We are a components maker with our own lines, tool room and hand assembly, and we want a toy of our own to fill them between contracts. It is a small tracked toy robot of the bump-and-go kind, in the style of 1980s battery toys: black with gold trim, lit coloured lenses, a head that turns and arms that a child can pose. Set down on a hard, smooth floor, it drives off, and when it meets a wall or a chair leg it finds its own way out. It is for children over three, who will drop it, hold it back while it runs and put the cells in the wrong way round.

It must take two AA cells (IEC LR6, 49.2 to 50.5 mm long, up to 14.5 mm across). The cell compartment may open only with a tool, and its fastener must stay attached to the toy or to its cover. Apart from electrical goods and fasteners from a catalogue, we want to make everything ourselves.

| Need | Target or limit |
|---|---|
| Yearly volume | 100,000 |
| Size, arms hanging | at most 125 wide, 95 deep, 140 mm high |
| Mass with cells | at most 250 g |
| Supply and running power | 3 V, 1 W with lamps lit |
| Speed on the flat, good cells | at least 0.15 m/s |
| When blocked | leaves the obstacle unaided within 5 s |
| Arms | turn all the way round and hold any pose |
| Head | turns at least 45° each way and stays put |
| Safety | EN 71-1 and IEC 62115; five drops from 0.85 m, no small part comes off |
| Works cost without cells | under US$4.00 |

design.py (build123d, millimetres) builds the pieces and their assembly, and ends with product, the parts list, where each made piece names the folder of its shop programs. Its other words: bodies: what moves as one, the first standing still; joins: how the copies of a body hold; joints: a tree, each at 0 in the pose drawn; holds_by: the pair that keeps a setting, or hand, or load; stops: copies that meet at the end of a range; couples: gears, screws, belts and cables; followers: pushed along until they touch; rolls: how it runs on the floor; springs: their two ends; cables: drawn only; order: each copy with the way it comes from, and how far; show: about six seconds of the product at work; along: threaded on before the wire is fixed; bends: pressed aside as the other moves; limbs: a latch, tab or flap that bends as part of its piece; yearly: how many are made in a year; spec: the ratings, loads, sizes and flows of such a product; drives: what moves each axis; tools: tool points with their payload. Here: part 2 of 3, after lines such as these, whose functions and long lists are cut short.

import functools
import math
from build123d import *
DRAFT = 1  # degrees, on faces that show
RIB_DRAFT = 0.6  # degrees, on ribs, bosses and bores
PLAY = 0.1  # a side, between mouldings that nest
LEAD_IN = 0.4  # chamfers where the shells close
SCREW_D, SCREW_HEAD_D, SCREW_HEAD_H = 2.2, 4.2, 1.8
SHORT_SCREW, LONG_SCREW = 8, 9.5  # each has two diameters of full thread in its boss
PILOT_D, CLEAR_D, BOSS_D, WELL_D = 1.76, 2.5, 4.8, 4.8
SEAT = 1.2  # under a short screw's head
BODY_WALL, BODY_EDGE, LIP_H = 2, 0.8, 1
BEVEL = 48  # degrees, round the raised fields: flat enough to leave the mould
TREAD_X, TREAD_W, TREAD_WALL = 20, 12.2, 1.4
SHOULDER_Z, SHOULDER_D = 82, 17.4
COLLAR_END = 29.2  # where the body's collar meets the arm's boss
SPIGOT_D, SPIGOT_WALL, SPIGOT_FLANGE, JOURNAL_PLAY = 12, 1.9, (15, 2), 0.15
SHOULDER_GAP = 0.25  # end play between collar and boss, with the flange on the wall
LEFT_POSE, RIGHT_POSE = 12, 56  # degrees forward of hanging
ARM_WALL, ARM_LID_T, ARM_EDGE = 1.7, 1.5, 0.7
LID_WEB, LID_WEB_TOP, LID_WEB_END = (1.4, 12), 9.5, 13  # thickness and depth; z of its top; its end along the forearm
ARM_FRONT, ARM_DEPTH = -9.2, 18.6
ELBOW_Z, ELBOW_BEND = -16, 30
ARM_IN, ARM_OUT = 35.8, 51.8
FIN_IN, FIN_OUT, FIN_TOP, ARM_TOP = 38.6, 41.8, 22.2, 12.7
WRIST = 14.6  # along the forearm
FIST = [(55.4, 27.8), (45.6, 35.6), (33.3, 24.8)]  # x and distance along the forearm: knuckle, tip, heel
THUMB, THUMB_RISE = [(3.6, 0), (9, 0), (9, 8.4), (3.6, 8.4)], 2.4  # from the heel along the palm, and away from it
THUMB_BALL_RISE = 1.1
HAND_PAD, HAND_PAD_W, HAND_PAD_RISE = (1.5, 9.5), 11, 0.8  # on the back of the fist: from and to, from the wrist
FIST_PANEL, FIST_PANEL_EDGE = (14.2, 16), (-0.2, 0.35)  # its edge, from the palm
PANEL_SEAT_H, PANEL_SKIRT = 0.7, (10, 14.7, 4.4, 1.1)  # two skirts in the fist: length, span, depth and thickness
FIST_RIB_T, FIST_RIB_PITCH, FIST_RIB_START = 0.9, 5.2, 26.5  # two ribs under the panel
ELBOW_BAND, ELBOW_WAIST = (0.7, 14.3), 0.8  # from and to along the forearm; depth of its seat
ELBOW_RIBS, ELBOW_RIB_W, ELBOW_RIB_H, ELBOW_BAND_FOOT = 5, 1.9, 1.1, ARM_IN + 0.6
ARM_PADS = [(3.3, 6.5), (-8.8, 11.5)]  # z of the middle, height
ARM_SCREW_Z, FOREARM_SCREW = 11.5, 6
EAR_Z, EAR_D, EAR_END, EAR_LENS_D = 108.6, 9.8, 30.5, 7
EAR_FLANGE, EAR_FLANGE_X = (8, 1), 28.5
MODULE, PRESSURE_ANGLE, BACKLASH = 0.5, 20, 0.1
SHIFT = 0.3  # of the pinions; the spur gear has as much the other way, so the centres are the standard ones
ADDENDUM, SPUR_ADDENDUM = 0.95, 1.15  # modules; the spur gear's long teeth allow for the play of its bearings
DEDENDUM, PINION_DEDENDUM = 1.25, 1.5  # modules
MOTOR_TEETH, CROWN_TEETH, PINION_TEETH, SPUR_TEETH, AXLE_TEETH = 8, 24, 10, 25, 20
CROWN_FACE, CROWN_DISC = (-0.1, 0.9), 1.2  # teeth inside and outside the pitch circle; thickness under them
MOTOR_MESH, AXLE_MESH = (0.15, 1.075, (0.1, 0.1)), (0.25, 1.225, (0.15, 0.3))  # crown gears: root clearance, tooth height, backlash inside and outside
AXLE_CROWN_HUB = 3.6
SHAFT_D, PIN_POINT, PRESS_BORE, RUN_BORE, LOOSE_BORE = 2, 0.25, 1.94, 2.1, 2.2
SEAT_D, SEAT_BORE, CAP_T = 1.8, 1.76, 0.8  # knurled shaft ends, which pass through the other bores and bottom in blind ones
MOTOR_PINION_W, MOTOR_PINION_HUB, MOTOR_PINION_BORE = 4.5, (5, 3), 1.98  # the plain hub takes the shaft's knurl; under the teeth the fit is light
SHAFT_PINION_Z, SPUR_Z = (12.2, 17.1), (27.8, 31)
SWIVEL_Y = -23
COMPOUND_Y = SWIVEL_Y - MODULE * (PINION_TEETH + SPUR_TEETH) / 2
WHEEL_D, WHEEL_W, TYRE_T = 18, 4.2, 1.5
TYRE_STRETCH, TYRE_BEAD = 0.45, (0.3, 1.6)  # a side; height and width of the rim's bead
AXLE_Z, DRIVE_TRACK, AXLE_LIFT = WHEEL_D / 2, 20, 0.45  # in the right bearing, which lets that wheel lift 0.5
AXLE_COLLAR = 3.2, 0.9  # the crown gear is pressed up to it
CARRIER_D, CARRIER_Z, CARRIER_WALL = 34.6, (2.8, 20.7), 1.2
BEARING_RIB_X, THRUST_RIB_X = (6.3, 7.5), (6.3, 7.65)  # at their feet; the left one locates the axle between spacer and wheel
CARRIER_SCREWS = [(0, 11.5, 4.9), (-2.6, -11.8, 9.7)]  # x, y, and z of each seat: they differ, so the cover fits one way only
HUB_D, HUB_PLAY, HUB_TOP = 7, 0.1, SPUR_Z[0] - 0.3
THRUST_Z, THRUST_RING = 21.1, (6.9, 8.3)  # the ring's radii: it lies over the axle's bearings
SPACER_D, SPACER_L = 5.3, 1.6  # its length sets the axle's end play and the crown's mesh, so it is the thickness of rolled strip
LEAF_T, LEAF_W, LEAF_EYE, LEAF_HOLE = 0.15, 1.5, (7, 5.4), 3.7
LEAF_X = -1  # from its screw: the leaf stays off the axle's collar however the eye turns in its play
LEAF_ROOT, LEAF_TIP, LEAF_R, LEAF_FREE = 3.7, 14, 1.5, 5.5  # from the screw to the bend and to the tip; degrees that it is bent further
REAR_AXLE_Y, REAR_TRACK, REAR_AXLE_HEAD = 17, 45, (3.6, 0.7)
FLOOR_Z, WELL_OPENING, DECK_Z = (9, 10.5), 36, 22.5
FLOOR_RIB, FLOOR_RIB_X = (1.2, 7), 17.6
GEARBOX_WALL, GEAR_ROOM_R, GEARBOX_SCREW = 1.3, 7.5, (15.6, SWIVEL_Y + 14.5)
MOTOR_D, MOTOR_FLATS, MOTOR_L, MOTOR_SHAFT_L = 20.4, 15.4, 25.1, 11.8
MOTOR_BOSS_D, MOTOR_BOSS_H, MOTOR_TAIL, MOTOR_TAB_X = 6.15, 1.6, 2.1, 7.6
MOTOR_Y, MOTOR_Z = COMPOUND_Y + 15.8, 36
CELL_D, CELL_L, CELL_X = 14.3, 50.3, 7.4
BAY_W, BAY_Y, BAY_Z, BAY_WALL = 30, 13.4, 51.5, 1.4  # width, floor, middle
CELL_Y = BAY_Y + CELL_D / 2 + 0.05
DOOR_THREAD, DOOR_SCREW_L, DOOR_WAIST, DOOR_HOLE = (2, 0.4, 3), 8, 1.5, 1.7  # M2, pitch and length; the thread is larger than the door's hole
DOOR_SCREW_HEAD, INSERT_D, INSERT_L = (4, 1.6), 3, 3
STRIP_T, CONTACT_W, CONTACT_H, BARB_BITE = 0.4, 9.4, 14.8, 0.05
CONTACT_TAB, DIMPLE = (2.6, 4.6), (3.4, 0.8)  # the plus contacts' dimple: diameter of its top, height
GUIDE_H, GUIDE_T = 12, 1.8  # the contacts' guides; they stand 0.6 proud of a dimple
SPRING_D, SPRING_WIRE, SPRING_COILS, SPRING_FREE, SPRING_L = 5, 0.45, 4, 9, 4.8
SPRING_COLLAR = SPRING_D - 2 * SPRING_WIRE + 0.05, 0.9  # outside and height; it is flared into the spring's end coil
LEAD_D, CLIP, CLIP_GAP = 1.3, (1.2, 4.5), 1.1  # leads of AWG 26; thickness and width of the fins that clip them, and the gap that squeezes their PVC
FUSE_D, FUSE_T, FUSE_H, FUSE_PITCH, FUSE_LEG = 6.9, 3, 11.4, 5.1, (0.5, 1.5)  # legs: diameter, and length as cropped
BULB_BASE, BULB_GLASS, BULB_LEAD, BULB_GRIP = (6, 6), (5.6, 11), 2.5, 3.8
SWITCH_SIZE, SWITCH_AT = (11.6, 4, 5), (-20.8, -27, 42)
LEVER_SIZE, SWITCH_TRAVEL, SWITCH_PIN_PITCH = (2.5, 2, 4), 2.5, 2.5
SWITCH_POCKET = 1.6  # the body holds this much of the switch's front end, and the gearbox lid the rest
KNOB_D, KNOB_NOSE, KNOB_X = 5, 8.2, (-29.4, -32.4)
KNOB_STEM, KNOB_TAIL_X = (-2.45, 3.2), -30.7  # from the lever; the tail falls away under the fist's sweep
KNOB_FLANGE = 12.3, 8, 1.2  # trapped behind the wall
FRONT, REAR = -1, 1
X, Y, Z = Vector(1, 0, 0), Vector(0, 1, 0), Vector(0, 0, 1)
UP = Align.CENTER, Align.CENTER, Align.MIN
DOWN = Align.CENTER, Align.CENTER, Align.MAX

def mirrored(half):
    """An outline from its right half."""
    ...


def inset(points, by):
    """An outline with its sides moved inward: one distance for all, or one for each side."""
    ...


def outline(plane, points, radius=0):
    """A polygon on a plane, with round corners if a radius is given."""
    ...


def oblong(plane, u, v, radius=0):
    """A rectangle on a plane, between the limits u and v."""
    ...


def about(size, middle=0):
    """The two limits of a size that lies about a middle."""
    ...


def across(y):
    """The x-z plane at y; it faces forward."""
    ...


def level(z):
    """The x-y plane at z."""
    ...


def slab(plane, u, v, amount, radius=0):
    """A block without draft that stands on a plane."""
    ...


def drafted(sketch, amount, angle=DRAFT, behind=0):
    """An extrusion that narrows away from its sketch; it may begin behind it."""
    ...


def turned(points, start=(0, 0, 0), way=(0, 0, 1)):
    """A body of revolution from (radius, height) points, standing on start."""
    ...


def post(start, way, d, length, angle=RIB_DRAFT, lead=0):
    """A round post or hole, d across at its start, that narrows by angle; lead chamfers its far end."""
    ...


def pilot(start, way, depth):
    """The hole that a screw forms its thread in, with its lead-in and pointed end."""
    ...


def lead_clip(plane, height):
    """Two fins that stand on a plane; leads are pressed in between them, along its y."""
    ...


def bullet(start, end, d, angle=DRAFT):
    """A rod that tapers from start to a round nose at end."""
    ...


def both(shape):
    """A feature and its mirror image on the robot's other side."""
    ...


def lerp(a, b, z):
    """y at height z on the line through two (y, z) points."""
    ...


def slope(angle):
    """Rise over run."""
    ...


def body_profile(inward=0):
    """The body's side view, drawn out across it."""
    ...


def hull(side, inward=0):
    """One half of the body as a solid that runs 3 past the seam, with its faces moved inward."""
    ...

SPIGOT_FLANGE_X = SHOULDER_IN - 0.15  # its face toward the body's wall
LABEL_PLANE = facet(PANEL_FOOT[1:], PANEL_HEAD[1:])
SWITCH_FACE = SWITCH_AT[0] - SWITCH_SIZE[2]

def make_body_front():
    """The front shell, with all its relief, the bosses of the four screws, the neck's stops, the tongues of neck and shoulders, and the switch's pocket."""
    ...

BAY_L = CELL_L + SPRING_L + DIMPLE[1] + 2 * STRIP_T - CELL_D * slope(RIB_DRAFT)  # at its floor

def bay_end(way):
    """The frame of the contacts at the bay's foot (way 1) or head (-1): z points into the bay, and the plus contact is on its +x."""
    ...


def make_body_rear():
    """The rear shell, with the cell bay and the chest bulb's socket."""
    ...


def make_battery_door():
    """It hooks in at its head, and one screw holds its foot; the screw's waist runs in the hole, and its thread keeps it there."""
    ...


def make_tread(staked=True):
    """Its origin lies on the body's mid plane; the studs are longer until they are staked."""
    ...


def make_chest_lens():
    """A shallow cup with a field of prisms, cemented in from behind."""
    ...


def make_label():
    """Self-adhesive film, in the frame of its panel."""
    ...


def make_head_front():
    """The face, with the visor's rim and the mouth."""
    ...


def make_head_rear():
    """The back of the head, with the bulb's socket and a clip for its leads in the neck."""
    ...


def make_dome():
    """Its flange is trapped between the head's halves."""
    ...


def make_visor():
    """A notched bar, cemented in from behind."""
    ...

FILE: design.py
def make_ear_lens():
    """Its flange is trapped in the ear."""
    r, high = EAR_LENS_D / 2, EAR_END - EAR_FLANGE_X + 0.1
    with BuildPart() as lens:
        with BuildSketch(Plane.XZ):
            with BuildLine():
                side = Polyline((0, high + 0.4), (0, 0), (EAR_FLANGE[0] / 2, 0), (EAR_FLANGE[0] / 2, EAR_FLANGE[1]), (r, EAR_FLANGE[1]), (r - 0.03, high))
                TangentArc(side @ 0, side @ 1, tangent=(1, 0))
            make_face()
        revolve(axis=Axis.Z)
    return lens.part


# ---------------------------------------------------------------- arms

# The forearm's frame: x across, y along it from the elbow, z from its front face into it
FOREARM = Plane((0, ARM_FRONT, ELBOW_Z), x_dir=X, z_dir=(0, 1, -slope(ELBOW_BEND)))
UPPER_ARM = [(ARM_IN, -28), (ARM_OUT, -28), (ARM_OUT, 9.4), (49.2, ARM_TOP - 0.2), (FIN_OUT - 0.5, ARM_TOP), (FIN_OUT, FIN_TOP), (FIN_IN, FIN_TOP), (ARM_IN, -9)]
LOWER_ARM = [(ARM_IN, 2), (ARM_OUT, 2), (ARM_OUT, WRIST), *FIST, (ARM_IN, WRIST)]
GUSSET = [(FIN_OUT - 1.5, 11.5), (49.4, 11.5), (FIN_OUT - 0.3, FIN_TOP - 1.2), (FIN_OUT - 1.5, FIN_TOP - 1.2)]
KNUCKLE, TIP, HEEL = map(Vector, FIST)
PALM = Plane((TIP + HEEL) / 2 + Z * ARM_DEPTH / 2, x_dir=TIP - HEEL, z_dir=Z.cross(TIP - HEEL))  # the fist's open face, in the forearm's frame
# Where the lid's two screws bear
ARM_SCREWS = [Vector(lerp(UPPER_ARM[-1], UPPER_ARM[-2], ARM_SCREW_Z) + SCREW_HEAD_H + 0.1, ARM_FRONT + ARM_DEPTH / 2, ARM_SCREW_Z),
              FOREARM.from_local_coords((ARM_IN + SCREW_HEAD_H + 0.2, FOREARM_SCREW, ARM_DEPTH / 2))]


def arm_profile(inward=0, angle=DRAFT):
    """The bent arm's side view, drawn out across it; it narrows outward by angle."""
    ends = [FOREARM.from_local_coords((0, 45, depth)) for depth in (0, ARM_DEPTH)]
    back = ARM_FRONT + ARM_DEPTH
    points = [(ARM_FRONT, 30), (ARM_FRONT, ELBOW_Z), *[(p.Y, p.Z) for p in ends], (back, ELBOW_Z - ARM_DEPTH * slope(ELBOW_BEND / 2)), (back, 30)]
    return drafted(outline(Plane.YZ.offset(ARM_IN), inset(points, inward)), 25, angle, 10)


def arm_block(outer=0, inner=0, palm=0, depth=None):
    """The left arm as a solid, with its outer faces, inner face, open palm, and front and back moved inward."""
    with BuildPart() as block:
        extrude(outline(Plane.XZ, inset(UPPER_ARM, [0] + [outer] * 5 + [inner] * 2)), 30, both=True)
        extrude(outline(FOREARM.offset(-4), inset(LOWER_ARM, [0] + [outer] * 3 + [palm] + [inner] * 2)), ARM_DEPTH + 8)
        add(arm_profile(outer if depth is None else depth), mode=Mode.INTERSECT)
    return block.part


def elbow_section(along, outward, foot):
    """The forearm's section in its own frame, from x = foot, with its front, outside and back moved outward."""
    top = ARM_OUT + outward
    front = [(x, (x - ARM_IN) * slope(DRAFT) - outward) for x in (foot, top)]
    return outline(across(along), front + [(x, ARM_DEPTH - z) for x, z in reversed(front)])


def elbow_wrap(start, width, outward, inward, foot=ARM_IN - 1, angle=RIB_DRAFT):
    """A U round the front, outside and back of the forearm, in its frame; it narrows from its foot by angle."""
    with BuildPart() as wrap:
        extrude(elbow_section(start - 1, outward, foot), -width - 2)
        extrude(elbow_section(start - 1, -inward, foot - 1), -width - 2, mode=Mode.SUBTRACT)
        add(drafted(oblong(Plane.YZ.offset(foot), (start, start + width), about(40, ARM_DEPTH / 2)), 20, angle), mode=Mode.INTERSECT)
    return wrap.part


def on_fist(*points):
    """Points from the heel along the palm and away from it, in the forearm's frame."""
    return [tuple(HEEL + PALM.x_dir * u - PALM.z_dir * v)[:2] for u, v in points]


def panel_seat(behind=0):
    """The countersunk seat of a fist's panel, in the palm's frame."""
    return drafted(oblong(level(FIST_PANEL_EDGE[0]), *map(about, FIST_PANEL), 2), -PANEL_SEAT_H, BEVEL + 2, behind)


@functools.cache
def make_left_arm_shell():
    """Fin, upper arm, forearm and fist in one, open toward the body."""
    with BuildPart() as shell:
        add(arm_block())
        rim = [e for f in shell.faces() if f.normal_at().X < -0.5 for e in f.edges()]
        fillet([e for e in shell.edges() if e not in rim and (e.center().Z > ELBOW_Z + 1 or FOREARM.to_local_coords(e.center()).Y > WRIST + 1)], ARM_EDGE)
        with BuildPart():
            extrude(outline(Plane.XZ, GUSSET), 30, both=True)
            add(arm_profile(2.6), mode=Mode.INTERSECT)
        for z, height in ARM_PADS:
            add(drafted(oblong(Plane.YZ.offset(ARM_OUT - 0.2), about(12, ARM_FRONT + ARM_DEPTH / 2), about(height, z), 1), 1.1, 15))
        wrist = Vector(ARM_OUT, WRIST)
        back = Plane(wrist + Z * ARM_DEPTH / 2, x_dir=KNUCKLE - wrist, z_dir=(KNUCKLE - wrist).cross(Z))
        add(FOREARM * drafted(oblong(back, HAND_PAD, about(HAND_PAD_W), 1), HAND_PAD_RISE, 25, 0.2))
        run = (TIP - KNUCKLE).normalized()
        for k in (1, 2, 3):  # between the fingers
            add(FOREARM * post(KNUCKLE - run * 2 + Z * ARM_DEPTH * k / 4, run, 1.1, (TIP - KNUCKLE).length + 3, 0), mode=Mode.SUBTRACT)
        with BuildPart():  # ball of the thumb, and thumb
            extrude(outline(FOREARM.offset(0.4), [*on_fist((0, 0), (5, 0), (5, 7.6)), (ARM_IN, WRIST)]), -2)
            add(arm_profile(-THUMB_BALL_RISE), mode=Mode.INTERSECT)
            with BuildPart() as thumb:
                add(drafted(outline(FOREARM.offset(0.4), on_fist(*THUMB)), -THUMB_RISE - 0.4, 24))
                fillet([e for e in thumb.edges() if FOREARM.to_local_coords(e.center()).Z < 0], 0.8)
        skin = shell.part
        add(arm_block(ARM_WALL, -2, -2), mode=Mode.SUBTRACT)
        with BuildPart(mode=Mode.SUBTRACT):  # cores the gusset
            extrude(outline(Plane.XZ, [(ARM_IN, 9), (49, 9.4), (FIN_OUT - 1.6, FIN_TOP - 2.6), (ARM_IN, FIN_TOP - 2.4)]), 30, both=True)
            add(arm_profile(4.1), mode=Mode.INTERSECT)
        with BuildPart(mode=Mode.PRIVATE) as ribs:  # under the panel
            for depth in about(FIST_RIB_PITCH, ARM_DEPTH / 2):
                add(drafted(oblong(Plane.YZ.offset(ARM_IN), (FIST_RIB_START, 40), about(FIST_RIB_T, depth)), 20, -RIB_DRAFT))
            split(bisect_by=PALM.offset(FIST_PANEL_EDGE[0] - PANEL_SEAT_H), keep=Keep.BOTTOM)
        add(FOREARM * ribs.part & arm_block(ARM_WALL / 2))
        for head, depth in zip(ARM_SCREWS, (7.35, 10.4)):  # bosses
            foot = head + X * SEAT
            add(post(foot, X, BOSS_D, ARM_OUT - foot.X, -RIB_DRAFT) & skin)
            add(post(foot, -X, WELL_D + 2.4, 4, 0), mode=Mode.SUBTRACT)
            add(pilot(foot, X, depth), mode=Mode.SUBTRACT)
        add(FOREARM * (PALM * panel_seat(0.3)), mode=Mode.SUBTRACT)
        add(FOREARM * elbow_wrap(ELBOW_BAND[0] - PLAY, ELBOW_BAND[1] - ELBOW_BAND[0] + 2 * PLAY, 0.3, ELBOW_WAIST, angle=-RIB_DRAFT), mode=Mode.SUBTRACT)
    return shell.part


@functools.cache
def make_left_arm_lid():
    """It closes the arm, and carries the shoulder's boss and journal; two webs take the arm's load to the boss."""
    flange, rim, end = SPIGOT_FLANGE_X, SPIGOT_FLANGE[0] / 2, SPIGOT_FLANGE_X - SPIGOT_FLANGE[1]
    with BuildPart() as lid:
        add(arm_block(ARM_WALL + PLAY))
        with BuildPart(mode=Mode.PRIVATE) as webs:
            low = FOREARM.from_local_coords((0, LID_WEB_END, ARM_DEPTH / 2)).Z
            add(drafted(oblong(Plane.YZ.offset(ARM_IN), about(80), (low, LID_WEB_TOP)), LID_WEB[1], 3))
            add(arm_profile(ARM_WALL + PLAY + LID_WEB[0], -RIB_DRAFT), mode=Mode.SUBTRACT)
        add(arm_block(-2, ARM_LID_T, -2) - webs.part, mode=Mode.SUBTRACT)
        with BuildPart():  # boss
            add(turned([(0, end), (rim - 0.4, end), (rim, end + 0.4), (rim, flange), (SPIGOT_D / 2, flange + 0.05), (SPIGOT_D / 2, COLLAR_END + SHOULDER_GAP),
                        (SHOULDER_D / 2 - 0.1, COLLAR_END + SHOULDER_GAP + 0.1), (SHOULDER_D / 2, FIN_IN), (0, FIN_IN)], way=X))
            add(arm_block(depth=-2), mode=Mode.SUBTRACT)
        for head in ARM_SCREWS:
            with BuildPart():
                add(post(head + X * SEAT, -X, WELL_D + 2.1, 3, -DRAFT))
                add(arm_block(-2, ARM_LID_T / 2), mode=Mode.INTERSECT)
            add(post(head, -X, WELL_D - 0.2, 3, -DRAFT), mode=Mode.SUBTRACT)
            add(post(head, X, CLEAR_D, SEAT, 0), mode=Mode.SUBTRACT)
        add(FOREARM * (PALM * panel_seat(0.3)), mode=Mode.SUBTRACT)
        bore = SPIGOT_D / 2 - SPIGOT_WALL
        add(turned([(0, flange), (bore - 0.1, flange), (bore, COLLAR_END + 2.2), (5.65, COLLAR_END + 2.2), (5.75, FIN_OUT), (0, FIN_OUT)], way=X), mode=Mode.SUBTRACT)
    return lid.part


def make_right_arm_shell():
    with BuildPart() as shell:
        mirror(make_left_arm_shell(), Plane.YZ)
    return shell.part


def make_right_arm_lid():
    with BuildPart() as lid:
        mirror(make_left_arm_lid(), Plane.YZ)
    return lid.part


def make_elbow_band():
    """In the forearm's frame."""
    (start, end), foot = ELBOW_BAND, ELBOW_BAND_FOOT
    pitch = (end - start - ELBOW_RIB_W) / (ELBOW_RIBS - 1)
    with BuildPart() as rib:
        add(elbow_wrap(start, ELBOW_RIB_W, ELBOW_RIB_H, ELBOW_WAIST - 0.03, foot))
        fillet(rib.edges().filter_by(Axis.Y).group_by(Axis.X)[-1], 0.8)
        outer = [e for e in rib.edges() if e.center().X > ARM_OUT + 0.5 or abs(e.center().Z - ARM_DEPTH / 2) > ARM_DEPTH / 2 + 0.5]
        fillet([e for e in outer if abs(e.tangent_at().Y) < 0.1], 0.55)
    with BuildPart() as band:
        add(elbow_wrap(start, end - start, 0.15, ELBOW_WAIST - 0.03, foot))
        with Locations([(0, k * pitch, 0) for k in range(ELBOW_RIBS)]):
            add(rib.part)
    return band.part


def make_fist_panel():
    """In the palm's frame. It lies on its seat and two ribs, and its skirts are cemented inside the fist's walls."""
    (low, high), (length, span, depth, wall) = FIST_PANEL_EDGE, PANEL_SKIRT
    with BuildPart() as panel:
        add(drafted(oblong(level(low), *map(about, FIST_PANEL), 2), high - low, 8))
        add(panel_seat())
        for y in about(span - wall):
            with BuildPart() as skirt_rib:
                add(drafted(oblong(level(low), about(length), about(wall, y)), -depth - low, RIB_DRAFT))
                chamfer(skirt_rib.faces().sort_by(Axis.Z)[0].edges(), 0.25)
    return panel.part


# ---------------------------------------------------------------- gears


def tooth_angle(teeth, shift, r):
    """Half the angle, in radians, that an involute tooth takes up at radius r."""
    a = math.radians(PRESSURE_ANGLE)
    b = math.acos(min(MODULE * teeth / 2 * math.cos(a) / r, 1))
    return (math.pi / 2 + 2 * shift * math.tan(a) - BACKLASH / 2 / MODULE) / teeth + math.tan(a) - a - math.tan(b) + b


def tip_radius(teeth, shift, addendum=ADDENDUM):
    return MODULE * (teeth / 2 + addendum + shift)


def spur_outline(z, teeth, shift, start=0, addendum=ADDENDUM, dedendum=DEDENDUM):
    """A spur gear's outline at z, with a tooth at the angle start."""
    pitch = MODULE * teeth / 2
    root, tip = pitch - MODULE * (dedendum - shift), tip_radius(teeth, shift, addendum)
    foot = max(root + 0.02, pitch * math.cos(math.radians(PRESSURE_ANGLE)))
    flank = [(r * math.cos(tooth_angle(teeth, shift, r)), r * math.sin(tooth_angle(teeth, shift, r))) for r in (foot, (foot + tip) / 2, tip)]
    with BuildSketch() as tooth:
        with BuildLine():
            Line((0, 0), flank[0])
            ThreePointArc(*flank)
            Line(flank[2], (flank[2][0], 0))
            mirror(about=Plane.XZ)
        make_face()
    with BuildSketch(level(z)) as gear:
        Circle(root)
        with PolarLocations(0, teeth, start):
            add(tooth.sketch)
    return gear.sketch


def crown_depth(pinion, mesh):
    """From a pinion's axis to the roots of the crown gear that it drives."""
    return tip_radius(pinion, SHIFT) + mesh[0]


def crown_radius(teeth):
    return MODULE * teeth / 2 + CROWN_FACE[1] + 0.12


def crown(teeth, pinion, mesh):
    """A crown gear with its teeth on z = 0 and a gap on +y; toward the rim the flanks lean further, and the teeth fall to keep a land."""
    pitch, land = MODULE * teeth / 2, 0.07
    with BuildPart() as tooth:
        for r, backlash in zip((pitch + CROWN_FACE[0], pitch + CROWN_FACE[1]), mesh[2]):
            rolling = r * pinion / teeth
            lean = math.tan(math.acos(MODULE * pinion / 2 * math.cos(math.radians(PRESSURE_ANGLE)) / rolling))
            gap = rolling * tooth_angle(pinion, SHIFT, rolling) + backlash / 2
            foot = math.pi * r / teeth - gap + (crown_depth(pinion, mesh) - rolling) * lean
            high = min(mesh[1], (foot - land) / lean)
            half = min(foot, math.pi * r / teeth - 0.08), foot - high * lean
            with BuildSketch(Plane.YZ.offset(r)):
                Polygon((-half[0], 0), (half[0], 0), (half[1], high), (-half[1], high), align=None)
        loft(ruled=True)
    with BuildPart() as gear:
        add(post((0, 0, 0), -Z, 2 * crown_radius(teeth), CROWN_DISC, DRAFT))
        with PolarLocations(0, teeth, 90 + 180 / teeth):
            add(tooth.part)
    return gear.part


def bore(low, high, d):
    """A shaft's hole along z, with a lead-in at each end."""
    r = d / 2
    return turned([(0, low), (r + 0.2, low), (r, low + 0.3), (r, high - 0.3), (r + 0.2, high), (0, high)])


def blind_bore(depth, d):
    """A press seat from z = 0 up, with a lead-in; the shaft's end stops on its floor."""
    r = d / 2
    return turned([(0, 0), (r + 0.2, 0), (r, 0.3), (r, depth), (0, depth)])


def make_motor_pinion():
    """A plain hub, the teeth, and a cap that closes the bore and takes the gate."""
    hub_d, hub = MOTOR_PINION_HUB
    with BuildPart() as gear:
        add(post((0, 0, hub), -Z, hub_d, hub, DRAFT, 0.3))
        extrude(spur_outline(hub, MOTOR_TEETH, SHIFT), MOTOR_PINION_W + CAP_T)
        add(blind_bore(hub + MOTOR_PINION_W, MOTOR_PINION_BORE), mode=Mode.SUBTRACT)
    return gear.part


def make_shaft_pinion():
    """Its closed end hangs downward."""
    width = SHAFT_PINION_Z[1] - SHAFT_PINION_Z[0]
    with BuildPart() as gear:
        extrude(spur_outline(0, PINION_TEETH, SHIFT, dedendum=PINION_DEDENDUM), width)
        add(blind_bore(width - CAP_T, SEAT_BORE), mode=Mode.SUBTRACT)
    return gear.part


def make_spur_gear():
    """Pressed on the drive shaft down to its cap, it also keeps the carrier from dropping out."""
    width, rim = SPUR_Z[1] - SPUR_Z[0], MODULE * (SPUR_TEETH / 2 - DEDENDUM - SHIFT) - 1.2
    with BuildPart() as gear:
        extrude(spur_outline(0, SPUR_TEETH, -SHIFT, addendum=SPUR_ADDENDUM), width)
        add(turned([(2.2, width), (2.3, 1.4), (rim - 0.1, 1.4), (rim, width)]), mode=Mode.SUBTRACT)
        add(post((0, 0, width), Z, 3.3, CAP_T, 5))
        add(blind_bore(width, SEAT_BORE), mode=Mode.SUBTRACT)
    return gear.part


CROWN_Z = MOTOR_Z - crown_depth(MOTOR_TEETH, MOTOR_MESH)
COMPOUND_Z = SPUR_Z[0] - 0.5, CROWN_Z + 1.3
PIN_Z = DECK_Z, MOTOR_Z + 2.5
SHAFT_Z = SHAFT_PINION_Z[0] + CAP_T, SPUR_Z[1]
AXLE_CROWN_X = crown_depth(PINION_TEETH, AXLE_MESH)
WHEEL_SEAT = WHEEL_W - CAP_T
DRIVE_AXLE_END = (DRIVE_TRACK + WHEEL_W) / 2 - CAP_T
REAR_AXLE_X = -(REAR_TRACK + WHEEL_W) / 2 - PLAY, (REAR_TRACK + WHEEL_W) / 2 - CAP_T  # under its head, and its end


def make_compound_gear():
    """A crown gear over a pinion; it runs on its pin."""
    low, high = (z - CROWN_Z for z in COMPOUND_Z)
    with BuildPart() as gear:
        add(crown(CROWN_TEETH, MOTOR_TEETH, MOTOR_MESH))
        extrude(spur_outline(low, PINION_TEETH, SHIFT, 90, dedendum=PINION_DEDENDUM), -low - CROWN_DISC)
        add(post((0, 0, 0), Z, 4.2, high, DRAFT))
        add(bore(low, high, RUN_BORE), mode=Mode.SUBTRACT)
    return gear.part


def make_axle_crown():
    """Its hub is pressed on the drive axle, up to the collar."""
    with BuildPart() as gear:
        add(crown(AXLE_TEETH, PINION_TEETH, AXLE_MESH))
        add(post((0, 0, 0), Z, 4.2, AXLE_CROWN_HUB, DRAFT))
        add(bore(-CROWN_DISC, AXLE_CROWN_HUB, PRESS_BORE), mode=Mode.SUBTRACT)
    return gear.part


# ---------------------------------------------------------------- shafts and wheels


def shaft_end(z, way, seat=0):
    """(radius, z) from the axis at the lower (way 1) or upper (-1) end of a shaft, over its point and its thinner seat, if it has one."""
    r = (SEAT_D if seat else SHAFT_D) / 2
    step = [(r, z + way * seat), (SHAFT_D / 2, z + way * (seat + 0.2))] if seat else []
    return [(0, z), (r - PIN_POINT, z), (r, z + way * PIN_POINT), *step][::way]


def upset(d, low, high):
    """(radius, z) round a collar."""
    return [(SHAFT_D / 2, low), (d / 2 - 0.2, low), (d / 2, low + 0.2), (d / 2, high - 0.2), (d / 2 - 0.2, high), (SHAFT_D / 2, high)]


# Each is headed from wire, and knurled where something is pressed on; the axles' z is the toy's x
GEAR_PIN = shaft_end(PIN_Z[0], 1) + shaft_end(PIN_Z[1], -1)
DRIVE_SHAFT = shaft_end(SHAFT_Z[0], 1, SHAFT_PINION_Z[1] - SHAFT_Z[0]) + shaft_end(SHAFT_Z[1], -1, SPUR_Z[1] - SPUR_Z[0])
COLLAR_X = AXLE_CROWN_X - AXLE_CROWN_HUB
DRIVE_AXLE = shaft_end(-DRIVE_AXLE_END, 1, WHEEL_SEAT) + upset(AXLE_COLLAR[0], COLLAR_X - AXLE_COLLAR[1], COLLAR_X) + shaft_end(DRIVE_AXLE_END, -1, WHEEL_SEAT)
REAR_HEAD_X = REAR_AXLE_X[0] - REAR_AXLE_HEAD[1]
REAR_AXLE = [(0, REAR_HEAD_X), *upset(REAR_AXLE_HEAD[0], REAR_HEAD_X, REAR_AXLE_X[0])[1:], *shaft_end(REAR_AXLE_X[1], -1)]


def make_gear_pin():
    return turned(GEAR_PIN)


def make_drive_shaft():
    return turned(DRIVE_SHAFT)


def make_drive_axle():
    return turned(DRIVE_AXLE)


def make_rear_axle():
    return turned(REAR_AXLE)


def make_axle_spacer():
    with BuildPart() as spacer:
        with BuildSketch():
            Circle(SPACER_D / 2)
            Circle(RUN_BORE / 2, mode=Mode.SUBTRACT)
        extrude(amount=SPACER_L)
    return spacer.part


def wheel(d, hole):
    """Hub, web and rim; its inner face is z = 0."""
    r, web = d / 2, about(1.4, WHEEL_W / 2)
    with BuildPart() as disc:
        add(turned([(0, 0), (2.2, 0), (2.3, web[0]), (r - 1.4, web[0]), (r - 1.3, 0.2), (r - 0.3, 0.2), (r, 0.5), (r, WHEEL_W - 0.3), (r - 0.3, WHEEL_W),
                    (r - 1.3, WHEEL_W), (r - 1.4, web[1]), (2.3, web[1]), (2.2, WHEEL_W), (0, WHEEL_W)]))
        add(hole, mode=Mode.SUBTRACT)
    return disc.part


def bead(r):
    """The ring on a rim of radius r that keeps its tyre from walking off."""
    high, (a, b) = TYRE_BEAD[0], about(TYRE_BEAD[1], WHEEL_W / 2)
    return turned([(r - 0.5, a - high), (r, a - high), (r + high, a), (r + high, b), (r, b + high), (r - 0.5, b + high)])


def make_drive_wheel():
    with BuildPart() as drive:
        add([wheel(WHEEL_D - 2 * TYRE_T, blind_bore(WHEEL_SEAT, SEAT_BORE)), bead(WHEEL_D / 2 - TYRE_T)])
    return drive.part


def make_rear_wheel():
    return wheel(WHEEL_D, blind_bore(WHEEL_SEAT, PRESS_BORE))


def make_loose_wheel():
    """It runs free under the rear axle's head, so that the body turns without skidding."""
    return wheel(WHEEL_D, bore(0, WHEEL_W, LOOSE_BORE))


def make_tyre():
    inside = WHEEL_D / 2 - TYRE_T - TYRE_STRETCH  # as moulded; stretched on its rim, it is 0.6 larger outside than drawn
    with BuildPart() as tyre:
        with BuildSketch(Plane.XY.offset(0.4)):
            Circle(WHEEL_D / 2)
            Circle(inside, mode=Mode.SUBTRACT)
        extrude(amount=WHEEL_W - 0.6)
        fillet(tyre.edges().filter_by(GeomType.CIRCLE).group_by(SortBy.RADIUS)[-1], 0.5)
        add(bead(inside), mode=Mode.SUBTRACT)
    return tyre.part


# ---------------------------------------------------------------- carrier, floor and gearbox

COVER_D, COVER_TOP = CARRIER_D - 2 * (CARRIER_WALL + PLAY), CARRIER_Z[0] + CARRIER_WALL
LEAF_AT = Vector(CARRIER_SCREWS[1]) + Z * SEAT  # its eye is clamped under the front screw
LEAF_SPIGOT = LEAF_HOLE - PLAY, 0.5  # centres the eye; the right bearing's rib clocks it
LEAF_ANGLE = math.degrees(math.atan((LEAF_AT.Z - AXLE_Z - SHAFT_D / 2) / (-LEAF_AT.Y - LEAF_ROOT)))  # down to the axle, as it sits
LEAF_BEND = math.radians(LEAF_ANGLE) * (LEAF_R + LEAF_T / 2)  # length of the bend in the flat
LEAF_SIDES = [[(way * LEAF_EYE[0] / 2, -LEAF_EYE[1] / 2), (way * LEAF_EYE[0] / 2, LEAF_EYE[1] / 2 - 0.6), (LEAF_X + way * LEAF_W / 2, LEAF_ROOT - 0.5)] for way in (1, -1)]
LEAF_EDGE = LEAF_SIDES[0] + LEAF_SIDES[1][::-1]  # the eye's square corners meet the rib

def make_carrier():
    """Its origin is on the floor, under the swivel; the axle lies along x."""
    foot, top = CARRIER_Z
    roof, (inner, outer), neck = top - CARRIER_WALL, THRUST_RING, SHAFT_PINION_Z[1] + 0.1
    with BuildPart() as carrier:
        add(post((0, 0, foot), Z, CARRIER_D, top - foot, DRAFT, 0.5))
        add(post((0, 0, foot), Z, CARRIER_D - 2 * CARRIER_WALL, roof - foot, DRAFT), mode=Mode.SUBTRACT)
        add(turned([(0, neck), (2.4, neck), (2.5, roof), (HUB_D / 2, roof), (HUB_D / 2, HUB_TOP - 0.3), (HUB_D / 2 - 0.3, HUB_TOP), (0, HUB_TOP)]))
        add(turned([(inner, top), (outer, top), (outer - 0.1, THRUST_Z), (inner + 0.1, THRUST_Z)]))  # the toy's weight rests on this ring
        with BuildPart():
            for rib in (THRUST_RIB_X, [-x for x in BEARING_RIB_X]):
                add(drafted(oblong(level(COVER_TOP), rib, about(40)), roof - COVER_TOP, -RIB_DRAFT))
            add(post((0, 0, foot), Z, CARRIER_D - CARRIER_WALL, top - foot, DRAFT), mode=Mode.INTERSECT)
        fin = (-BEARING_RIB_X[0] - 0.5, -AXLE_CROWN_X - 0.4), about(1)  # stops the crown gear if the axle is put in end for end
        add(drafted(oblong(level(SHAFT_PINION_Z[0]), *fin), roof - SHAFT_PINION_Z[0], -RIB_DRAFT))
        for way, lift in ((1, 0), (-1, AXLE_LIFT)):  # the right wheel can lift
            with BuildSketch(Plane.YZ.offset(way * (BEARING_RIB_X[0] - 1))):
                r = RUN_BORE / 2
                z = AXLE_Z + SHAFT_D / 2 - r + lift + 0.01
                with Locations((0, z)):
                    Circle(r)
                Polygon((-r, z), (-r - 0.1, COVER_TOP), (r + 0.1, COVER_TOP), (r, z), align=None)
            extrude(amount=way * 3, mode=Mode.SUBTRACT)
        rear, front = Vector(CARRIER_SCREWS[0]) + Z * SEAT, LEAF_AT + Z * LEAF_T
        for boss, d in ((rear, BOSS_D), (front, LEAF_EYE[1])):
            add(post(boss, Z, d, roof - boss.Z, -RIB_DRAFT))
        add(post(front, -Z, *LEAF_SPIGOT, 3))
        add([pilot(rear, Z, 11), pilot(front - Z * LEAF_SPIGOT[1], Z, 8.9)], mode=Mode.SUBTRACT)
        add(bore(neck, HUB_TOP, RUN_BORE), mode=Mode.SUBTRACT)
    return carrier.part


def make_carrier_cover():
    """It closes the carrier and the axle's two bearings, and clamps the axle's spring."""
    foot, gear_x = CARRIER_Z[0], AXLE_CROWN_X
    with BuildPart() as cover:
        add(post((0, 0, foot), Z, COVER_D, CARRIER_WALL, DRAFT, 0.3))
        add(drafted(oblong(level(foot), (gear_x - 2.9, gear_x + 2.9), about(11), 1.5), -1.1, 20))  # room for the crown gear
        add(drafted(oblong(level(foot - 0.2), (gear_x - 1.7, gear_x + 1.7), about(8.4), 0.5), 2, -10), mode=Mode.SUBTRACT)
        add(both(drafted(oblong(level(COVER_TOP), BEARING_RIB_X, about(RUN_BORE)), AXLE_Z - SHAFT_D / 2 - 0.08 - COVER_TOP, DRAFT)))  # close the bearings
        add(both(slab(level(foot), about(WHEEL_W + 0.7, DRIVE_TRACK / 2 + 0.1), about(16.8), 2, 0.8)), mode=Mode.SUBTRACT)
        for x, y, seat in CARRIER_SCREWS:
            add(post((x, y, COVER_TOP), Z, WELL_D + 2, seat + SEAT - COVER_TOP, RIB_DRAFT))
            add(post((x, y, foot), Z, WELL_D, seat - foot, DRAFT), mode=Mode.SUBTRACT)
            add(post((x, y, seat), Z, CLEAR_D, SEAT, 0), mode=Mode.SUBTRACT)
        add(post(LEAF_AT, -Z, LEAF_HOLE + PLAY, LEAF_SPIGOT[1] - LEAF_T / 2, 3), mode=Mode.SUBTRACT)
    return cover.part


def make_axle_spring():
    """An eye, and a leaf along y that is bent down onto the drive axle."""
    with BuildPart() as spring:
        with BuildSketch(Plane.YZ.offset(LEAF_X)):
            with BuildLine():
                root = Line((LEAF_HOLE / 2 + 0.5, LEAF_T / 2), (LEAF_ROOT, LEAF_T / 2))
                bend = JernArc(root @ 1, (1, 0), LEAF_R + LEAF_T / 2, -LEAF_ANGLE)
                Line(bend @ 1, bend @ 1 + (bend % 1) * (LEAF_TIP - LEAF_ROOT - LEAF_BEND))
            trace(line_width=LEAF_T)
        extrude(amount=LEAF_W / 2, both=True)
        extrude(outline(Plane.XY, LEAF_EDGE), LEAF_T)
        with Locations((0, 0, LEAF_T)):
            Hole(LEAF_HOLE / 2)
    return spring.part


EAR_T = 1.4  # the gearbox's lugs
TUNNEL_X, STRAP_X = REAR_TRACK / 2 - WHEEL_W / 2 - 0.3, (11.5, 15)


def axle_channel(x, way, outward=0):
    """A U along x round the rear axle, with its round side up (way 1) or down (-1)."""
    r, z = LOOSE_BORE / 2 + outward, AXLE_Z
    with BuildPart() as channel:
        with BuildSketch(Plane.YZ.offset(x[0])):
            with Locations((REAR_AXLE_Y, z)):
                Circle(r)
                if outward:
                    Rectangle(2 * r, r, align=(Align.CENTER, Align.MIN if way > 0 else Align.MAX), mode=Mode.INTERSECT)
                else:
                    Rectangle(2 * r, 4, align=(Align.CENTER, Align.MAX if way > 0 else Align.MIN))
        extrude(amount=x[1] - x[0])
    return channel.part


def make_floor_plate():
    """It lies in grooves of both shells, and carries the gearbox and the rear axle."""
    foot, top = FLOOR_Z
    sx, sy = GEARBOX_SCREW
    with BuildPart() as floor:
        for side in (FRONT, REAR):
            with BuildPart():
                add(slab(level(foot), about(70), sorted((0, side * 50)), top - foot))
                add(hull(side, BODY_WALL + 1.5 * PLAY), mode=Mode.INTERSECT)
        add(post((0, SWIVEL_Y, top), Z, WELL_OPENING + 2.8, DECK_Z - top, DRAFT, 0.6))  # well for the carrier
        add(both(post((sx, sy, MOTOR_Z - EAR_T), -Z, BOSS_D + 0.2, MOTOR_Z - EAR_T - top, -RIB_DRAFT)))
        add(drafted(oblong(level(top), about(18), about(1.4, 5)), DECK_Z - top, RIB_DRAFT))  # under the motor
        add(both(drafted(oblong(level(top), about(1.1, 26), (-40, 5)), 2.5)))  # stiffeners
        add(both(drafted(oblong(level(top), about(FLOOR_RIB[0], FLOOR_RIB_X), (SWIVEL_Y + 5, REAR_AXLE_Y + 8)), FLOOR_RIB[1], RIB_DRAFT)))  # from the well over the rear axle
        add(post((0, SWIVEL_Y, foot), Z, WELL_OPENING, THRUST_Z + 0.1 - foot, DRAFT), mode=Mode.SUBTRACT)
        add(post((0, SWIVEL_Y, THRUST_Z), Z, 2 * (THRUST_RING[1] + PLAY), 2, 0), mode=Mode.SUBTRACT)
        add(both(pilot((sx, sy, MOTOR_Z - EAR_T), -Z, 7.8)), mode=Mode.SUBTRACT)
        add(both(post((sx, sy, foot), Z, 2.8, 16.5)), mode=Mode.SUBTRACT)
        add(axle_channel(about(2 * TUNNEL_X), 1, 1.3))
        add(both(axle_channel(STRAP_X, -1, 1.3)))  # straps under the axle, moulded through windows
        add(axle_channel(about(2 * STRAP_X[0]), 1), mode=Mode.SUBTRACT)
        add(both(axle_channel((STRAP_X[1], 30), 1)), mode=Mode.SUBTRACT)
        add(both(axle_channel(STRAP_X, -1)), mode=Mode.SUBTRACT)
        add(both(slab(level(0), (TUNNEL_X, 40), (REAR_AXLE_Y - WHEEL_D / 2 - 1, 40), 20, 1)), mode=Mode.SUBTRACT)  # for the rear wheels
    return floor.part


MOTOR_BACK = MOTOR_Y + MOTOR_L
HOOD_CLIP = Vector(5.5, MOTOR_BACK - 4, MOTOR_Z + MOTOR_FLATS / 2 + GEARBOX_WALL)


def gearbox_plan(outward):
    """The gearbox's outline at its joint: round the crown gear, along the spur, and out to the motor."""
    with BuildSketch(level(MOTOR_Z)) as plan:
        with Locations((0, COMPOUND_Y)):
            Circle(GEAR_ROOM_R + outward)
            Rectangle(2 * (GEAR_ROOM_R + outward), 20, align=(Align.CENTER, Align.MIN))
        with Locations((0, MOTOR_Y + MOTOR_L / 2)):
            Rectangle(MOTOR_D + 2 * (PLAY + outward), MOTOR_L + 2 * (PLAY + outward))
    return plan.sketch


def gearbox_lugs(way):
    """The two lugs for the screws, above (way 1) or below (-1) the joint."""
    sx, sy = GEARBOX_SCREW
    with BuildPart() as lug:
        add(slab(level(MOTOR_Z), (MOTOR_D / 2 + 0.5, sx), about(6.4, sy), way * EAR_T))
        add(post((sx, sy, MOTOR_Z), Z * way, 6.4, EAR_T, 0))
        add(post((sx, sy, MOTOR_Z), Z * way, CLEAR_D, EAR_T, 0), mode=Mode.SUBTRACT)
    return both(lug.part)


def tail_notch():
    """Room in the gearbox's back wall for the motor's tail and terminals."""
    return drafted(oblong(level(MOTOR_Z), about(18.4), (MOTOR_BACK - 0.5, MOTOR_BACK + 3)), -3.6, 3)


def pin_seat():
    """The hole that the gear pin's knurl is pressed into, down to the thrust ring."""
    r, top = PRESS_BORE / 2, COMPOUND_Z[0] - 0.1
    return turned([(0, DECK_Z), (r, DECK_Z), (r, top - 0.3), (r + 0.2, top), (0, top)], (0, COMPOUND_Y, 0))


def make_gearbox_base():
    """It seats the motor, the gear pin and the carrier's hub."""
    floor = DECK_Z + GEARBOX_WALL
    with BuildPart() as base:
        add(drafted(gearbox_plan(GEARBOX_WALL), DECK_Z - MOTOR_Z, RIB_DRAFT))
        add(drafted(gearbox_plan(0), floor - MOTOR_Z, RIB_DRAFT), mode=Mode.SUBTRACT)
        add(gearbox_lugs(-1))
        add(post((0, SWIVEL_Y, DECK_Z), -Z, 2 * THRUST_RING[1], DECK_Z - THRUST_Z, 0, 0.15))  # thrust ring, and pilot in the floor's deck
        add(post((0, SWIVEL_Y, DECK_Z), -Z, 2 * THRUST_RING[0], DECK_Z - THRUST_Z, -DRAFT), mode=Mode.SUBTRACT)
        add(post((0, SWIVEL_Y, DECK_Z), -Z, HUB_D + 3, DECK_Z - THRUST_Z, DRAFT))
        add(post((0, SWIVEL_Y, floor), Z, HUB_D + 3, HUB_TOP - PLAY - floor, DRAFT))
        add(post((0, COMPOUND_Y, floor), Z, 4.4, COMPOUND_Z[0] - 0.1 - floor, DRAFT))
        for y in (MOTOR_Y + 6, MOTOR_BACK - 4):  # the motor lies on these
            add(drafted(oblong(level(floor), about(MOTOR_D + 1), about(1.1, y)), MOTOR_Z - MOTOR_FLATS / 2 - floor, RIB_DRAFT))
        add(tail_notch(), mode=Mode.SUBTRACT)
        add(Pos(0, SWIVEL_Y) * bore(THRUST_Z, HUB_TOP - PLAY, HUB_D + HUB_PLAY), mode=Mode.SUBTRACT)
        add(pin_seat(), mode=Mode.SUBTRACT)
    return base.part


def motor_hood(outward):
    """The lid's room for the motor and its pinion, or the outside of that room."""
    r, top = MOTOR_D / 2 + PLAY + outward, MOTOR_FLATS / 2 + outward
    with BuildPart() as hood:
        add(drafted(oblong(level(MOTOR_Z), about(2 * r), (MOTOR_Y - PLAY - outward, MOTOR_BACK + 3)), top, DRAFT))
        chamfer(hood.edges().filter_by(Axis.Y).group_by(Axis.Z)[-1], 2.6 + outward * 0.6)
        add(drafted(oblong(level(MOTOR_Z), about(6.6 + 2 * outward), (COMPOUND_Y + 2.3 - outward, MOTOR_Y + 1)), 3.3 + outward, DRAFT))
    return hood.part


def make_gearbox_lid():
    """It holds down the motor, steadies the gear pin, seats the switch and clips the leads."""
    switch_y = about(SWITCH_SIZE[0], SWITCH_AT[1])
    back, wing, top = SWITCH_AT[0] + PLAY, SWITCH_FACE + 1, MOTOR_Z + EAR_T
    with BuildPart() as lid:
        extrude(gearbox_plan(GEARBOX_WALL), EAR_T)
        add([motor_hood(GEARBOX_WALL), *gearbox_lugs(1)])
        add(turned([(0, COMPOUND_Z[1] + 0.2), (2.1, COMPOUND_Z[1] + 0.2), (2.15, MOTOR_Z), (2.1, PIN_Z[1] + 1.3), (0, PIN_Z[1] + 1.3)], (0, COMPOUND_Y, 0)))
        reach = switch_y[0] + SWITCH_POCKET + 0.4, switch_y[1] + 1.4
        add(slab(level(MOTOR_Z), (wing, -GEAR_ROOM_R), reach, EAR_T, 0.5))  # a wing with the switch's seat, back and end stop
        with BuildPart() as seat:
            add(drafted(oblong(level(top), (wing + 0.5, wing + 1.7), reach), SWITCH_AT[2] - SWITCH_SIZE[1] / 2 - 0.05 - top, RIB_DRAFT))
            chamfer(seat.edges().filter_by(Axis.X).group_by(Axis.Z)[-1].sort_by(Axis.Y)[0], 2 * LEAD_IN)
        with BuildPart() as stop:
            add(drafted(oblong(level(top), (back, back + 1.3), reach), SWITCH_AT[2] - 0.9 - top, RIB_DRAFT))
            chamfer(stop.edges().group_by(Axis.Z)[1].sort_by_distance((back, reach[0], top))[0], LEAD_IN)
        add(drafted(oblong(level(top), (wing + 0.5, back + 0.5), (switch_y[1] + PLAY, reach[1])), SWITCH_AT[2] + 1 - top, RIB_DRAFT))
        for x in (-HOOD_CLIP.X, HOOD_CLIP.X):
            add(lead_clip(Plane((x, HOOD_CLIP.Y, HOOD_CLIP.Z)), 4))
        add(body_profile(BODY_WALL + 0.3), mode=Mode.INTERSECT)
        add(motor_hood(0), mode=Mode.SUBTRACT)
        add(slab(level(MOTOR_Z), about(30), (MOTOR_BACK - 0.3, 20), 12), mode=Mode.SUBTRACT)
        add(turned([(0, COMPOUND_Z[1] + 0.2), (1.3, COMPOUND_Z[1] + 0.2), (RUN_BORE / 2, COMPOUND_Z[1] + 0.6), (RUN_BORE / 2, PIN_Z[1] + 0.1), (0, PIN_Z[1] + 0.1)],
                   (0, COMPOUND_Y, 0)), mode=Mode.SUBTRACT)
    return lid.part


# ---------------------------------------------------------------- contacts and knob

BARB = 3, 4.5, 0.3  # its foot and crest, and how far it stands out
TAB_HOLE, TAB_HOLE_Y = 1.2, 1.4 - CONTACT_TAB[1]
CONTACT_Y = CELL_Y - BAY_Y  # the cell's axis, from a plate's foot


def contact_edge():
    """The right edge of a contact plate, from its foot up, with the barb that holds it in its slot."""
    half, side = CONTACT_W / 2, CONTACT_W / 2 - BARB[2]
    barb = [(side, BARB[0]), (half, BARB[1]), (half, BARB[1] + 0.6), (side, BARB[1] + 0.7)]
    return [(side - 0.5, 0), (side, 0.5), *barb, (side, CONTACT_H - 0.5), (side - 0.5, CONTACT_H)]


def tab_outline():
    """One plate with a solder tab at its foot."""
    half, length = CONTACT_TAB[0] / 2, CONTACT_TAB[1]
    return mirrored([(half - 0.35, -length), (half, 0.35 - length), (half, 0), *contact_edge()])


def link_outline():
    """Two plates, and a bridge between their heads that passes over the guides."""
    inner = [(CELL_X - x, y) for x, y in [*contact_edge()[:-2], (CONTACT_W / 2 - BARB[2], GUIDE_H + 0.3)]]
    return mirrored(inner[::-1] + [(CELL_X + x, y) for x, y in contact_edge()])


def contact_plate(edge, dimple=None, collar_x=None):
    """A plate whose foot is y = 0, with a dimple for a cell's pip and a collar for a spring at the x given."""
    (top, high), (d, rise) = DIMPLE, SPRING_COLLAR
    with BuildPart() as plate:
        extrude(outline(Plane.XY, edge), STRIP_T)
        if dimple is not None:
            for z, mode in ((STRIP_T, Mode.ADD), (0, Mode.SUBTRACT)):
                add(post((dimple, CONTACT_Y, z), Z, top + 2 * high, high, 45), mode=mode)
        if collar_x is not None:
            with Locations((collar_x, CONTACT_Y, STRIP_T)):
                Cylinder(d / 2, rise, align=UP)
                Cylinder((d - STRIP_T) / 2, 4 * rise, mode=Mode.SUBTRACT)
        if min(y for x, y in edge) < 0:
            with Locations((0, TAB_HOLE_Y, STRIP_T)):
                Hole(TAB_HOLE / 2)
    return plate.part


def make_cell_contact():
    """The plus terminal."""
    return contact_plate(tab_outline(), dimple=0)


def make_spring_contact():
    """The minus terminal."""
    return contact_plate(tab_outline(), collar_x=0)


def make_cell_link():
    """It joins the two cells in series."""
    return contact_plate(link_outline(), CELL_X, -CELL_X)


def make_cell_spring():
    """A coil spring, as fitted."""
    with BuildPart() as spring:
        with BuildSketch():
            Circle(SPRING_D / 2)
            Circle(SPRING_D / 2 - SPRING_WIRE, mode=Mode.SUBTRACT)
        extrude(amount=SPRING_L)
    return spring.part


KNOB_FOOT = KNOB_X[0] - SWITCH_FACE + PLAY  # the back of the flange, in the knob's frame


def make_switch_knob():
    """A cap on a stem, with a flange behind the body's wall. Its origin is over the lever, level with the underside of its nose."""
    (front, tail), (length, width, thick) = KNOB_STEM, KNOB_FLANGE
    high, low = KNOB_X[0] - KNOB_X[1], KNOB_X[0] - KNOB_TAIL_X
    with BuildPart() as knob:
        with BuildSketch(level(KNOB_FOOT)):
            with Locations(((tail - KNOB_NOSE) / 2, 0)):
                SlotOverall(KNOB_NOSE + tail, KNOB_D)
        extrude(amount=high + 1 - KNOB_FOOT, taper=DRAFT)
        with BuildPart(mode=Mode.INTERSECT):
            with BuildSketch(Plane.XZ):
                with BuildLine():
                    crest = ThreePointArc((-KNOB_NOSE - 1, high + 0.6), (front, low + 0.5), (tail + 0.5, low))
                    Polyline(crest @ 1, (tail + 0.5, KNOB_FOOT), (-KNOB_NOSE - 1, KNOB_FOOT), crest @ 0)
                make_face()
            extrude(amount=KNOB_D, both=True)
        fillet(knob.faces().sort_by(Axis.Z)[-1].edges(), 1.4)
        add(under_nose(), mode=Mode.SUBTRACT)
        add(slab(level(KNOB_FOOT), (front, front + length), about(width), thick, 0.8))
        socket = oblong(level(KNOB_FOOT), about(LEVER_SIZE[0] + 2 * PLAY), about(LEVER_SIZE[1] + 2 * PLAY))
        add(drafted(socket, LEVER_SIZE[2], RIB_DRAFT), mode=Mode.SUBTRACT)
    return knob.part


def under_nose():
    """The room that the body's wall takes under the knob's nose."""
    return slab(level(KNOB_FOOT), (-KNOB_NOSE - 2, KNOB_STEM[0]), about(KNOB_D + 2), -KNOB_FOOT)


# ---------------------------------------------------------------- bought parts


def make_screw(length):
    r = SCREW_HEAD_D / 2
    with BuildPart() as screw:
        add(turned([(0, -length), (0.2, -length), (SCREW_D / 2, 1.76 - length), (SCREW_D / 2, 0), (r, 0), (r, 1.06), (1.4, SCREW_HEAD_H), (0, SCREW_HEAD_H)]))
        for turn in (0, 90):
            with Locations(Location((0, 0, SCREW_HEAD_H), (0, 0, turn))):
                Box(2.2, 0.5, 2, mode=Mode.SUBTRACT)
    return screw.part


def make_door_screw():
    """A captive screw: a pan head, a waist, and a short thread at its tip."""
    (d, _, thread), (head, high), tip = DOOR_THREAD, DOOR_SCREW_HEAD, -DOOR_SCREW_L
    with BuildPart() as screw:
        add(turned([(0, tip), (d / 2 - 0.25, tip), (d / 2, tip + 0.25), (d / 2, tip + thread), (DOOR_WAIST / 2, tip + thread), (DOOR_WAIST / 2, 0),
                    (head / 2, 0), (head / 2, 0.7), (1.2, high), (0, high)]))
        for turn in (0, 90):
            with Locations(Location((0, 0, high), (0, 0, turn))):
                Box(2, 0.5, 1.8, mode=Mode.SUBTRACT)
    return screw.part


def make_insert():
    with BuildPart() as insert:
        Cylinder(INSERT_D / 2, INSERT_L, align=DOWN)
        Hole(DOOR_THREAD[0] / 2)
    return insert.part


def make_cell():
    r = CELL_D / 2
    return turned([(0, 0), (r - 0.4, 0), (r, 0.5), (r, 48.6), (r - 0.4, 49.1), (2.55, 49.1), (2.55, CELL_L), (0, CELL_L)])


MOTOR_TABS = [(-MOTOR_TAB_X, 1.7), (MOTOR_TAB_X, -1.7)]  # plus, minus


def make_motor():
    with BuildPart() as motor:
        with BuildSketch():
            Circle(MOTOR_D / 2)
            Rectangle(MOTOR_D + 1, MOTOR_FLATS, mode=Mode.INTERSECT)
        extrude(amount=-MOTOR_L)
        fillet(motor.faces().sort_by(Axis.Z)[-1].edges(), 0.6)
        Cylinder(MOTOR_BOSS_D / 2, MOTOR_BOSS_H, align=UP)
        with Locations((0, 0, -MOTOR_L)):
            Cylinder(MOTOR_BOSS_D / 2, MOTOR_TAIL, align=DOWN)
            with Locations(MOTOR_TABS):
                Box(0.4, 1.6, MOTOR_TAIL + 0.3, align=DOWN)
        with Locations((0, 0, MOTOR_BOSS_H)):
            Hole(SHAFT_D / 2 + 0.02, 12)
    return motor.part


def make_motor_shaft():
    with BuildPart() as shaft:
        with Locations((0, 0, MOTOR_SHAFT_L)):
            Cylinder(SHAFT_D / 2, MOTOR_SHAFT_L + 10.3, align=DOWN)
        chamfer(shaft.edges().group_by(Axis.Z)[-1], 0.2)
    return shaft.part


def make_capacitor():
    """A ceramic disc with its legs bent to the motor's terminals, in the motor's frame."""
    z, high = -MOTOR_L - 1.3, 8
    with BuildPart() as disc:
        with Locations((0, high, z)):
            Cylinder(2.2, 1.8)
        fillet(disc.edges().filter_by(GeomType.CIRCLE), 0.6)
        for x, y in MOTOR_TABS:
            leg = x - math.copysign(0.45, x)
            with BuildLine() as path:
                FilletPolyline((x / 8, high - 1, z), (leg, 3.6, z), (leg, y - 0.6, z), radius=1)
            with BuildSketch(Plane(path.line @ 0, z_dir=path.line % 0)):
                Circle(0.25)
            sweep()
    return disc.part


def make_fuse():
    """A disc on two legs; it is seated at z = 0, with its first leg on the origin."""
    middle, high = -FUSE_PITCH / 2, FUSE_H - FUSE_D / 2
    with BuildPart() as fuse:
        with Locations((middle, 0, high)):
            Cylinder(FUSE_D / 2, FUSE_T, rotation=(90, 0, 0))
        fillet(fuse.edges().filter_by(GeomType.CIRCLE), 1)
        with Locations((middle, 0, high)), GridLocations(FUSE_PITCH, 0, 2, 1):
            Cylinder(FUSE_LEG[0] / 2, high + FUSE_LEG[1], align=DOWN)
    return fuse.part


def make_bulb():
    with BuildPart() as bulb:
        Cylinder(BULB_BASE[0] / 2, BULB_BASE[1], align=UP)
        add(bullet((0, 0, BULB_BASE[1]), (0, 0, BULB_BASE[1] + BULB_GLASS[1]), BULB_GLASS[0], 0))
        with GridLocations(2, 0, 2, 1):
            Cylinder(LEAD_D / 2, BULB_LEAD, align=DOWN)
    return bulb.part


def make_switch():
    with BuildPart() as switch:
        Box(*SWITCH_SIZE, align=UP)
        with Locations((0, 0, SWITCH_SIZE[2])):
            Box(LEVER_SIZE[0] + SWITCH_TRAVEL + 0.1, LEVER_SIZE[1] + 0.1, 1, align=DOWN, mode=Mode.SUBTRACT)
        with GridLocations(SWITCH_PIN_PITCH, 0, 3, 1):
            Box(0.8, 0.4, 3.2, align=DOWN)
    return switch.part


def make_switch_lever():
    with BuildPart() as lever:
        with Locations((-SWITCH_TRAVEL / 2, 0, SWITCH_SIZE[2] - 0.95)):
            Box(*LEVER_SIZE[:2], LEVER_SIZE[2] + 0.95, align=UP)
    return lever.part


# ---------------------------------------------------------------- places


def facing(at, way, x=None):
    """The place of a piece whose own z points that way."""
    return Plane(at, x_dir=x, z_dir=way).location


LEFT_ARM, RIGHT_ARM = (Location((0, 0, SHOULDER_Z), (-pose, 0, 0)) for pose in (LEFT_POSE, RIGHT_POSE))
OTHER_SIDE = Location((0, 0, ARM_DEPTH), (0, 180, 0))  # turns a forearm's fitting over for the right arm
FISTS = [LEFT_ARM * FOREARM.location * PALM.location, RIGHT_ARM * FOREARM.location * OTHER_SIDE * PALM.location]
SWIVEL = Location((0, SWIVEL_Y, 0))
MOTOR = Location((0, MOTOR_Y, MOTOR_Z), (90, 0, 0))
SWITCH = facing(SWITCH_AT, -X, Y)
PLUS_TAB, MINUS_TAB = ((bay_end(-1) * Pos(x, TAB_HOLE_Y, STRIP_T / 2)).position for x in (CELL_X, -CELL_X))
CELL_FOOT = BAY_L / 2 + CONTACT_Y * slope(RIB_DRAFT) - STRIP_T - SPRING_L  # a cell's minus end, from the bay's middle
CELL_SPRINGS = [bay_end(way) * Location((-CELL_X, CONTACT_Y, STRIP_T)) for way in (1, -1)]
FUSE_AT = PLUS_TAB - X * (TAB_HOLE - FUSE_LEG[0]) / 2
DRIVE_WHEELS = [facing((way * (DRIVE_TRACK - WHEEL_W) / 2, SWIVEL_Y, AXLE_Z), X * way) for way in (1, -1)]
REAR_WHEEL, LOOSE_WHEEL = (facing((way * (REAR_TRACK - WHEEL_W) / 2, REAR_AXLE_Y, AXLE_Z), X * way) for way in (1, -1))

if __name__ == "__main__":
    tread, ear_lens, band, panel = make_tread(), make_ear_lens(), make_elbow_band(), make_fist_panel()
    drive_wheel, tyre = make_drive_wheel(), make_tyre()
    cell_spring, cell, bulb = make_cell_spring(), make_cell(), make_bulb()
    long_screw, short_screw = make_screw(LONG_SCREW), make_screw(SHORT_SCREW)
    assembly = Compound(children=[
        Location() * make_body_front(),  # Body front-1
        Location() * make_body_rear(),  # Body rear-1
        Location() * make_battery_door(),  # Battery door-1
        Location() * make_floor_plate(),  # Floor plate-1
        *[Location((x, 0, 0)) * tread for x in (TREAD_X, -TREAD_X)],  # Tread
        Location() * make_chest_lens(),  # Chest lens-1
        LABEL_PLANE.location * make_label(),  # Label-1
        Location() * make_head_front(),  # Head front-1
        Location() * make_head_rear(),  # Head rear-1
        Location() * make_dome(),  # Dome-1
        Location() * make_visor(),  # Visor-1
        *[facing((way * EAR_FLANGE_X, 0, EAR_Z), X * way) * ear_lens for way in (1, -1)],  # Ear lens
        LEFT_ARM * make_left_arm_shell(),  # Left arm shell-1
        LEFT_ARM * make_left_arm_lid(),  # Left arm lid-1
        RIGHT_ARM * make_right_arm_shell(),  # Right arm shell-1
        RIGHT_ARM * make_right_arm_lid(),  # Right arm lid-1
        LEFT_ARM * FOREARM.location * band,  # Elbow band-1
        RIGHT_ARM * FOREARM.location * OTHER_SIDE * band,  # Elbow band-2
        *[place * panel for place in FISTS],  # Fist panel
        Location() * make_gearbox_base(),  # Gearbox base-1
        Location() * make_gearbox_lid(),  # Gearbox lid-1
        MOTOR * make_motor(),  # Motor-1
        MOTOR * make_motor_shaft(),  # Motor shaft-1
        MOTOR * make_capacitor(),  # Capacitor-1
        MOTOR * Location((0, 0, MOTOR_SHAFT_L - MOTOR_PINION_W - MOTOR_PINION_HUB[1])) * make_motor_pinion(),  # Motor pinion-1
        Location((0, COMPOUND_Y, 0)) * make_gear_pin(),  # Gear pin-1
        Location((0, COMPOUND_Y, CROWN_Z)) * make_compound_gear(),  # Compound gear-1
        SWIVEL * Location((0, 0, SPUR_Z[0]), (0, 0, 90)) * make_spur_gear(),  # Spur gear-1
        SWIVEL * make_drive_shaft(),  # Drive shaft-1
        SWIVEL * Location((0, 0, SHAFT_PINION_Z[1]), (180, 0, 0)) * make_shaft_pinion(),  # Shaft pinion-1
        SWIVEL * make_carrier(),  # Carrier-1
        SWIVEL * make_carrier_cover(),  # Carrier cover-1
        SWIVEL * Location(LEAF_AT) * make_axle_spring(),  # Axle spring-1
        facing((0, SWIVEL_Y, AXLE_Z), X) * make_drive_axle(),  # Drive axle-1
        facing((AXLE_CROWN_X, SWIVEL_Y, AXLE_Z), -X, -Y) * make_axle_crown(),  # Axle crown-1
